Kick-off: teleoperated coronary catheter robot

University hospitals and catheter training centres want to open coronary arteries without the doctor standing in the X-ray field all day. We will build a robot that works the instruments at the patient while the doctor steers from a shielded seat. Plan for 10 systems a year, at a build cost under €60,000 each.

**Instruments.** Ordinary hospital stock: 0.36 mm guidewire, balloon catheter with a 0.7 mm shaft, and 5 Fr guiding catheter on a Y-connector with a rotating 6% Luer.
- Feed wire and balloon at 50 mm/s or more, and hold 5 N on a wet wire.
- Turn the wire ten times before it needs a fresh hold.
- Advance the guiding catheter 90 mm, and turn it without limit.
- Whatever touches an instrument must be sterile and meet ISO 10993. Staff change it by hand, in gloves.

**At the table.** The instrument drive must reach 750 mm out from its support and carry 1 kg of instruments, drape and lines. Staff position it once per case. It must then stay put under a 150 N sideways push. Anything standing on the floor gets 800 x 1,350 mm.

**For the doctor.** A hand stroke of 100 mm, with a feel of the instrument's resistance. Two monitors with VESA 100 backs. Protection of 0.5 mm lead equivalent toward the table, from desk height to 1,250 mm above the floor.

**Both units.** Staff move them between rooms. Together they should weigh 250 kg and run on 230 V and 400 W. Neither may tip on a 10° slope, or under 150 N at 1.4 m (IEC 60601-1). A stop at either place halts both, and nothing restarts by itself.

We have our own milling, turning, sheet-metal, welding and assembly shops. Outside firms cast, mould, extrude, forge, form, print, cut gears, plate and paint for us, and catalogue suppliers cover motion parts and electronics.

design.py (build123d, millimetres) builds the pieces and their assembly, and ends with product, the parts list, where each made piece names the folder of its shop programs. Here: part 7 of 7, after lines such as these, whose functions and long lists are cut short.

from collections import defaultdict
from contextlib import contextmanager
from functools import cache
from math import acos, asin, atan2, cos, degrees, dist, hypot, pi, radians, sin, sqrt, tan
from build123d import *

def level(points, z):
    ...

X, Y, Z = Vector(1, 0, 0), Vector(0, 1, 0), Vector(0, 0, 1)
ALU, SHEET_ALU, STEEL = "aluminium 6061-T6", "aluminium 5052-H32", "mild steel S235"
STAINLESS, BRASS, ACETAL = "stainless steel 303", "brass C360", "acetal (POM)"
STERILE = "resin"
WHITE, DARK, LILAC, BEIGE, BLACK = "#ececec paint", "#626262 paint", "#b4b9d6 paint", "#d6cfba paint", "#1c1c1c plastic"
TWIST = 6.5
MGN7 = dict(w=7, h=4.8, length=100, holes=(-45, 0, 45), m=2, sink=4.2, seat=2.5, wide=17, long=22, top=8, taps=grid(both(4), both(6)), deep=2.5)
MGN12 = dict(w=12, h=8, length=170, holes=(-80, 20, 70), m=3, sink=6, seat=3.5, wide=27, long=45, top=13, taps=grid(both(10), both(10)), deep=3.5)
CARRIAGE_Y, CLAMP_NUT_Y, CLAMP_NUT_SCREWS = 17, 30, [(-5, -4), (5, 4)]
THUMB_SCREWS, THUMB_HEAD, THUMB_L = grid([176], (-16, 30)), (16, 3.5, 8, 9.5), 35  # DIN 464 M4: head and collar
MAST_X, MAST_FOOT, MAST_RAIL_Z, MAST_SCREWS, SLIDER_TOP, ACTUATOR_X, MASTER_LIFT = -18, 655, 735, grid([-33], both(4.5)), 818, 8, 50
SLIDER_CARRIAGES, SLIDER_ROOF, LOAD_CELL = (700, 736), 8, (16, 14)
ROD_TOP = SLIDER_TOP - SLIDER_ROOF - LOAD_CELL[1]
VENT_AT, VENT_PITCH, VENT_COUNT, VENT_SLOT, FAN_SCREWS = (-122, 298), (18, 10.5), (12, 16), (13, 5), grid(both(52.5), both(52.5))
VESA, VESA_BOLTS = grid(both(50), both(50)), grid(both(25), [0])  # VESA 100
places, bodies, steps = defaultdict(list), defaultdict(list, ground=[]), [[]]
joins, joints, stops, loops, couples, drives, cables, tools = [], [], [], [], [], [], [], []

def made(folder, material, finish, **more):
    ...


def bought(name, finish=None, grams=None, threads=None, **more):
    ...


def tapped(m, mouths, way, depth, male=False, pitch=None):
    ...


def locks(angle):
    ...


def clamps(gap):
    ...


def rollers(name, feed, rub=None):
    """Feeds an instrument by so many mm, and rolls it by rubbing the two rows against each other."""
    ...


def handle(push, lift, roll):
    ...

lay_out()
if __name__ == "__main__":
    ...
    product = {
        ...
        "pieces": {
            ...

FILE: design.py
            "Mast carriage": bought("linear guide MGN7, 130 long", "steel", 10, tapped(2, level(MGN7["taps"], MGN7["top"]), -Z, MGN7["deep"])),
            "Plate carriage": bought("linear guide MGN12, 170 long", "steel", 54, tapped(3, level(MGN12["taps"], MGN12["top"]), -Z, MGN12["deep"])),
            "Lift screw": bought("ball screw 6 x 1 with flanged nut", "steel", 13),
            "Lift nut": bought("ball screw 6 x 1 with flanged nut", "brass", 11),
            "Clamp screw": bought("left and right hand lead screw 6 x 1, plain thread, with two bronze block nuts", "steel", 25),
            "Clamp nut": bought("left and right hand lead screw 6 x 1, plain thread, with two bronze block nuts", "brass", 24, tapped(2, level(CLAMP_NUT_SCREWS, 0), -Z, 5)),
            "Rail beam": made("rail_beam", ALU, "aluminium"),
            "Clamp end plate": made("clamp_end_plate", ALU, "aluminium"),
            "Pulley": bought("timing pulley 2GT, 16 teeth, bore 3", "aluminium", 2, tapped(2, [(4.5, 0, 2.2)], -X, 3)),
            "Belt": bought("timing belt 2GT, 72 long, 4 wide", "black rubber", 1, material="rubber"),
            "Wire hood": made("wire_hood", "PA12", DARK),
            "Balloon hood": made("balloon_hood", "PA12", DARK),
            "Splash guard": made("splash_guard", STERILE, "#303030 plastic"),
            "Head deck": made("head_deck", "ABS", "white plastic"),
            "Head pan": made("head_pan", "ABS", "#555555 paint"),
            "Loop guide": made("loop_guide", "PA12", "white plastic"),
            "Deck pillar": made("deck_pillar", ALU, "aluminium"),
            "Plate post": made("plate_post", ALU, "aluminium"),
            "Plate riser": made("plate_riser", ALU, "aluminium"),
            "Sled": made("sled", ALU, "aluminium"),
            "Bearing block": made("bearing_block", ALU, "aluminium"),
            "Motor block": made("motor_block", ALU, "aluminium"),
            "Plate screw": bought("ball screw 8 x 2 with block nut", "steel", 68),
            "Plate nut": bought("ball screw 8 x 2 with block nut", "brass", 90),
            "Shaft coupling": bought("beam coupling 16 x 23, bores 5 and 4", "aluminium", 9, tapped(3, [(8, 0, 4), (8, 0, 19)], -X, 6)),
            "Shim ring": bought("bearing shim 13 x 16, from a set of 0.1 to 1 thick", "steel", material="spring steel"),
            "Moving plate": made("moving_plate", ALU, "aluminium"),
            "Module coaming": made("module_coaming", "PA12", DARK),
            "Rail housing": made("rail_housing", "PA12", DARK),
            "Rear housing": made("rear_housing", "PA12", DARK),
            "Side housing": made("side_housing", "PA12", DARK),
            "Connector bracket": made("connector_bracket", "PA12", DARK),
            "Barrel plug": bought("rubber blanking plug for a 17 mm hole", "black rubber", material="rubber"),
            "Catheter support": made("catheter_support", STERILE, "#b4b9d6 plastic"),
            "Drape peg": made("drape_peg", BRASS, "brass"),
            "Tail support": made("tail_support", STERILE, "#55524d plastic"),
            "Connector holder": made("connector_holder", STERILE, "#b4b9d6 plastic"),
            "Connector jaw": made("connector_jaw", STERILE, "#8f94b0 plastic"),
            "Thumb screw": bought("knurled thumb screw DIN 464 M4 x 35", "blackened steel", 11, tapped(4, [(0, 0, 0)], -Z, THUMB_L, True), material=STAINLESS),
            "Guide lid": made("guide_lid", STERILE, "#303030 plastic"),
            "Y connector": bought("haemostasis valve Y-connector with rotating 6% Luer", "clear", 3, material="PC"),
            "Rotating Luer": bought("haemostasis valve Y-connector with rotating 6% Luer", "clear", 1, material="PC"),
            "Luer gear": made("luer_gear", ACETAL, "white plastic"),
            "Lower ring": made("lower_ring", ALU, "aluminium"),
            "Upper ring": made("upper_ring", ALU, "aluminium"),
            "Master post": made("master_post", ALU, "aluminium"),
            "Post block": made("post_block", ALU, "aluminium"),
            "Leg crank": made("leg_crank", ALU, "aluminium"),
            "Leg link": made("leg_link", ALU, "aluminium"),
            "Leg pin": made("leg_pin", "alloy steel 42CrMo4", "steel"),
            "Platform pin": made("platform_pin", "alloy steel 42CrMo4", "steel"),
            "Short pin": made("short_pin", "alloy steel 42CrMo4", "steel"),
            "Elbow pin": made("elbow_pin", "alloy steel 42CrMo4", "steel"),
            "Grip pin": made("grip_pin", "alloy steel 42CrMo4", "steel"),
            "Moving platform": made("moving_platform", ALU, "aluminium"),
            "Lift mast": made("lift_mast", ALU, "aluminium"),
            "Lift slider": made("lift_slider", ALU, "aluminium"),
            "Lift actuator": bought("linear actuator 16 mm, 24 V 8 W, 50 stroke, 40 N, 90 mm/s, with encoder", "steel", 110, tapped(4, [(0, 0, MAST_FOOT)], Z, 8)),
            "Lift actuator rod": bought("linear actuator 16 mm, 24 V 8 W, 50 stroke, 40 N, 90 mm/s, with encoder", "steel", 25, tapped(3, [(0, 0, ROD_TOP)], -Z, 8)),
            "Load cell": bought("in-line load cell 100 N, 16 x 14, M3, with amplifier, 5 V 0.05 W", "steel", 15,
                                tapped(3, [(0, 0, 0)], -Z, 6, True) + tapped(3, [(0, 0, LOAD_CELL[1])], -Z, 6)),
            "Wrist stem": made("wrist_stem", ALU, "aluminium"),
            "Wrist yoke": made("wrist_yoke", ALU, "aluminium"),
            "Motor flange": made("motor_flange", ALU, "aluminium"),
            "Wrist hub": made("wrist_hub", STAINLESS, "steel"),
            "Proximal link": made("proximal_link", ALU, "aluminium"),
            "Outer distal link": made("outer_distal_link", ALU, "aluminium"),
            "Inner distal link": made("inner_distal_link", ALU, "aluminium"),
            "Grip": made("grip", "PA12", WHITE),
            "Grip button": bought("sealed miniature momentary push button 7 mm, two contacts, 24 V 50 mA", BLACK, 1.5),
            "Grip bowl": made("grip_bowl", "PA12", "#f3dff0 paint"),
            "Motor cover": made("motor_cover", ALU, "aluminium"),
            "Lift sleeve": made("lift_sleeve", "PA12", "#e4e6da paint"),
            "Bottom well ring": made("bottom_well_ring", ACETAL, "#7a5a3c plastic"),
            "Middle well ring": made("middle_well_ring", ACETAL, "#7a5a3c plastic"),
            "Top well ring": made("top_well_ring", ACETAL, "#7a5a3c plastic"),
            "Well gasket": made("well_gasket", "foam", "black rubber"),
            "Drip funnel": made("drip_funnel", "PA12", WHITE),
            "Drain hose": bought("silicone hose 12 x 16, 353 long", "clear", material="silicone"),
            "Cabinet floor": made("cabinet_floor", STEEL, LILAC),
            "Cabinet post": made("cabinet_post", STEEL, LILAC),
            "Stay lug": made("stay_lug", STEEL, LILAC),
            "Ledge lug": made("ledge_lug", STEEL, LILAC),
            "Cabinet shelf": made("cabinet_shelf", STEEL, LILAC),
            "Cabinet top": made("cabinet_top", STEEL, LILAC),
            "Plinth": made("plinth", ALU, LILAC),
            "Outrigger": made("outrigger", ALU, LILAC),
            "Bumper": made("bumper", "PA12", "#c9cee8 paint"),
            "Front panel": made("front_panel", STEEL, LILAC),
            "Back panel": made("back_panel", SHEET_ALU, LILAC),
            "Right panel": made("right_panel", SHEET_ALU, LILAC),
            "Left panel": made("left_panel", SHEET_ALU, LILAC),
            "Socket plate": made("socket_plate", SHEET_ALU, LILAC),
            "Fan": bought("axial fan 120 x 25, 24 V 2 W", BLACK, 130, tapped(3, level(FAN_SCREWS, 0), -Z, 8)),
            "Desk": made("desk", "ABS", "white plastic"),
            "Desk cleat": made("desk_cleat", "PA12", "white plastic"),
            "Desk pillar": made("desk_pillar", "ABS", "white plastic"),
            "Well": made("well", "PA12", "#d8d8d8 paint"),
            "Bezel": made("bezel", "ABS", "#2e2e2e plastic"),
            "Touch panel": bought("open-frame touch panel 12.5 inch, 24 V 8 W", "#0a0af0 plastic", 750),
            "Stop plate": made("stop_plate", SHEET_ALU, LILAC),
            "Monitor pole": made("monitor_pole", ALU, BEIGE),
            "Pole plug": made("pole_plug", ALU, BEIGE),
            "Monitor arm": made("monitor_arm", ALU, BEIGE),
            "Hinge plate": made("hinge_plate", ALU, BEIGE),
            "Friction washer": bought("nylon friction washer 18 x 6.4 x 1.6", BLACK, material="PA6"),
            "Monitor plate": made("monitor_plate", ALU, BEIGE),
            "Monitor": bought("monitor 21.5 inch, 24 V 25 W, VESA 100", "#161616 plastic", 3200, tapped(4, level(VESA, 0), Z, 8)),
            "Rear panel": made("rear_panel", "ABS", "#6a6a6a paint"),
            "Rear plate": made("rear_plate", ALU, "#6a6a6a paint"),
            "Rear upright": made("rear_upright", ALU, "#6a6a6a paint"),
            "Rear stay": made("rear_stay", ALU, "#6a6a6a paint"),
            "Rear shield": bought("lead acrylic X-ray pane 830 x 303 x 12, 0.5 mm Pb, cut and drilled by its supplier", "clear", 4800, material="acrylic"),
            "Side shield": bought("lead acrylic X-ray pane 630 x 485 x 12, 0.5 mm Pb, cut and drilled by its supplier", "clear", 5850, material="acrylic"),
            "Lead sheet": bought("X-ray lead sheet 850 x 372 x 0.5, cut by its supplier", "#6a6a6a paint", 1790),
            "Corner strip": bought("lead-lined aluminium angle 91 x 31 x 2, 504 long, 0.5 mm Pb, bent and drilled by its supplier", "#6a6a6a paint", 580, material=SHEET_ALU),
            "Shield clamp": made("shield_clamp", ALU, "#4a4a4a paint"),
            "Shield cheek": made("shield_cheek", ALU, "#4a4a4a paint"),
            "Shield ledge": made("shield_ledge", ALU, LILAC),
            "Ledge bracket": made("ledge_bracket", ALU, WHITE),
            "Shield knob": bought("knurled knob screw M8 x 30, 50 across", "#3a3a3a plastic", 55, tapped(8, [(0, 0, 0)], -Z, 30, True)),
            "Button screw M3x6": bought("ISO7380 M3x6"),
            "Button screw M3x8": bought("ISO7380 M3x8"),
            "Button screw M3x12": bought("ISO7380 M3x12"),
            "Button screw M4x6": bought("ISO7380 M4x6"),
            "Button screw M4x8": bought("ISO7380 M4x8"),
            "Button screw M4x10": bought("ISO7380 M4x10"),
            "Button screw M6x20": bought("ISO7380 M6x20"),
            "Button screw M6x30": bought("ISO7380 M6x30"),
            "Cap screw M2x4": bought("ISO4762 M2x4"),
            "Cap screw M2x6": bought("ISO4762 M2x6"),
            "Cap screw M2x8": bought("ISO4762 M2x8"),
            "Cap screw M2x16": bought("ISO4762 M2x16"),
            "Cap screw M3x8": bought("ISO4762 M3x8"),
            "Cap screw M3x10": bought("ISO4762 M3x10"),
            "Cap screw M3x12": bought("ISO4762 M3x12"),
            "Cap screw M3x25": bought("ISO4762 M3x25"),
            "Cap screw M3x30": bought("ISO4762 M3x30"),
            "Cap screw M4x10": bought("ISO4762 M4x10"),
            "Cap screw M4x12": bought("ISO4762 M4x12"),
            "Cap screw M4x16": bought("ISO4762 M4x16"),
            "Cap screw M4x40": bought("ISO4762 M4x40"),
            "Cap screw M4x65": bought("ISO4762 M4x65"),
            "Cap screw M5x10": bought("ISO4762 M5x10"),
            "Cap screw M5x16": bought("ISO4762 M5x16"),
            "Cap screw M5x20": bought("ISO4762 M5x20"),
            "Cap screw M5x25": bought("ISO4762 M5x25"),
            "Cap screw M5x35": bought("ISO4762 M5x35"),
            "Cap screw M5x50": bought("ISO4762 M5x50"),
            "Cap screw M6x16": bought("ISO4762 M6x16"),
            "Cap screw M6x20": bought("ISO4762 M6x20"),
            "Cap screw M6x30": bought("ISO4762 M6x30"),
            "Cap screw M6x35": bought("ISO4762 M6x35"),
            "Cap screw M6x40": bought("ISO4762 M6x40"),
            "Cap screw M6x50": bought("ISO4762 M6x50"),
            "Cap screw M6x75": bought("ISO4762 M6x75"),
            "Cap screw M8x12": bought("ISO4762 M8x12"),
            "Cap screw M8x16": bought("ISO4762 M8x16"),
            "Cap screw M8x55": bought("ISO4762 M8x55"),
            "Countersunk screw M3x8": bought("ISO10642 M3x8"),
            "Countersunk screw M3x12": bought("ISO10642 M3x12"),
            "Countersunk screw M3x35": bought("ISO10642 M3x35"),
            "Countersunk screw M4x12": bought("ISO10642 M4x12"),
            "Countersunk screw M4x25": bought("ISO10642 M4x25"),
            "Countersunk screw M5x16": bought("ISO10642 M5x16"),
            "Countersunk screw M6x20": bought("ISO10642 M6x20"),
            "Countersunk screw M6x30": bought("ISO10642 M6x30"),
            "Rail screw M2x6": bought("low pan head screw M2 x 6 for MGN5 rails, head 3 x 0.6", "steel", 0.15, tapped(2, [(0, 0, 0)], -Z, 6, True)),
            "Set screw M2x2": bought("ISO4026 M2x2"),
            "Set screw M2x3": bought("ISO4026 M2x3"),
            "Set screw M3x4": bought("ISO4026 M3x4"),
            "Set screw M3x5": bought("ISO4026 M3x5"),
            "Set screw M6x8": bought("ISO4026 M6x8"),
        },
        "bodies": dict(bodies), "joins": joins, "joints": joints, "stops": stops, "loops": loops, "couples": couples, "drives": drives, "tools": tools, "order": steps[0],
        # Rails, the same in each cart:
        #   230 V 4 A: fused inlet, breaker, isolation transformer, supply.
        #   Earth, on toothed tags: from the inlet to its own screw on the tray, on to the frame and to the panel that carries the inlet, and up the arm to the head's chassis.
        #     The other panels bond through their screws; every coat leaves threads, fits and screw seats masked.
        #   24 V 12.5 A from the supply to the stop relay board, which fuses each branch: computer 1.7 A at 3 A, the drivers' logic and the receiver boards 0.85 A at 2 A, the stop loop 0.1 A at 0.5 A;
        #     in the console also two monitors 2.1 A at 3 A, and two touch panels with the fan 0.8 A at 1.5 A.
        #   24 V drive rail, fused at 7.5 A, through both relays of the stop relay board, then from driver to driver together with the logic supply and the CAN pair.
        #   5 V for the encoders stays on through a stop, so no axis loses its place. Each module has its own, 0.15 A from a 0.5 A converter on its receiver board, which the logic branch feeds,
        #     and each of its encoders a resettable fuse; those drivers' 5 V outputs are left open. The plate motor's and the console's encoders and the load cell take 0.1 A from their own driver.
        # Patient cart, 10 drivers of 2 A on two CAN buses. Each trunk runs from a junction board with RS-422 line drivers in the head to a receiver board in the base. It is robot cable
        #   for 360 degrees of twist a metre either way: ten encoder pairs of AWG 32 and a supply pair of AWG 28 in one screen, and ten motor cores of AWG 28 in another.
        #   Each motor has two leads and a flat encoder cable to its junction board:
        #   drivers 1 to 5, trunk 1: clamp, two feed and two lift motors of the wire module, 0.3 A each at peak;
        #   drivers 6 to 9, trunk 2: clamp and two feed motors of the balloon module, and the motor that twists the guiding catheter;
        #   driver 10, by a cable of 8 cores: the plate motor, 1.2 A, its encoder, and its brake, 0.1 A from the driver's output.
        # Console, 6 drivers, wired straight to their motors: three leg motors 1 A, the lift actuator 0.6 A with the load cell on its driver's analogue input, two grip motors 2 A at peak.
        # Hold-to-run: the grip button's two contacts switch 24 V by two leads of two cores. One goes to a digital input of console driver 6, and the computers couple the grip to the instruments
        #   only while it is closed, so letting go frees the return stroke. The other goes by the stop link and the logic cable to the halt inputs of the feed, lift and plate drivers; the clamps keep their grip.
        # Stop: each relay holds itself through one contact of the cart's own stop button and, by the stop link, one of the other cart's.
        # After a stop or a power cut, a cart's drives stay off until its start button is pressed.
        # Slides and leg cranks are homed against their stops at low current, once, before the instruments are loaded; the grip motors' encoders are absolute.
        # The computers talk by Ethernet; the monitors take the X-ray image from the video sockets. The arm has hand locks, and no brakes or encoders.
        "cables": cables,
        "show": [
            {"move": {**locks(90), **clamps(6)}, "seconds": 0.4},
            {"move": {"shoulder": -35, "elbow": 30, "swivel": -25, "tilt": 16}, "seconds": 1.4},
            {"move": {**locks(0), **clamps(0)}, "seconds": 0.6},
            {"move": {"plate": 70, "catheter twist": 180, **handle(50, 30, 15)}, "seconds": 1.4},
            {"move": {**rollers("wire", 30, TWIST), **handle(-40, 30, 22)}, "seconds": 0.9},
            {"move": {**rollers("wire", 60, -2), **handle(10, 30, -20)}, "seconds": 1.1},
            {"move": {**rollers("balloon", 40), **handle(40, 10, 0)}, "seconds": 0.7},
        ],
        # With their swivel castors turned inward, the console tips at 20 degrees and the patient cart at 28 with its arm parked, or at 16 at full reach;
        # both then stand a push of 150 N at 1.4 m (IEC 60601-1, 9.4.2.3).
        "spec": {"grams": 250000,
                 "volts": 230, "watts": 400, "mates": [["Monitor plate-1", "VESA 100"]]},
    }
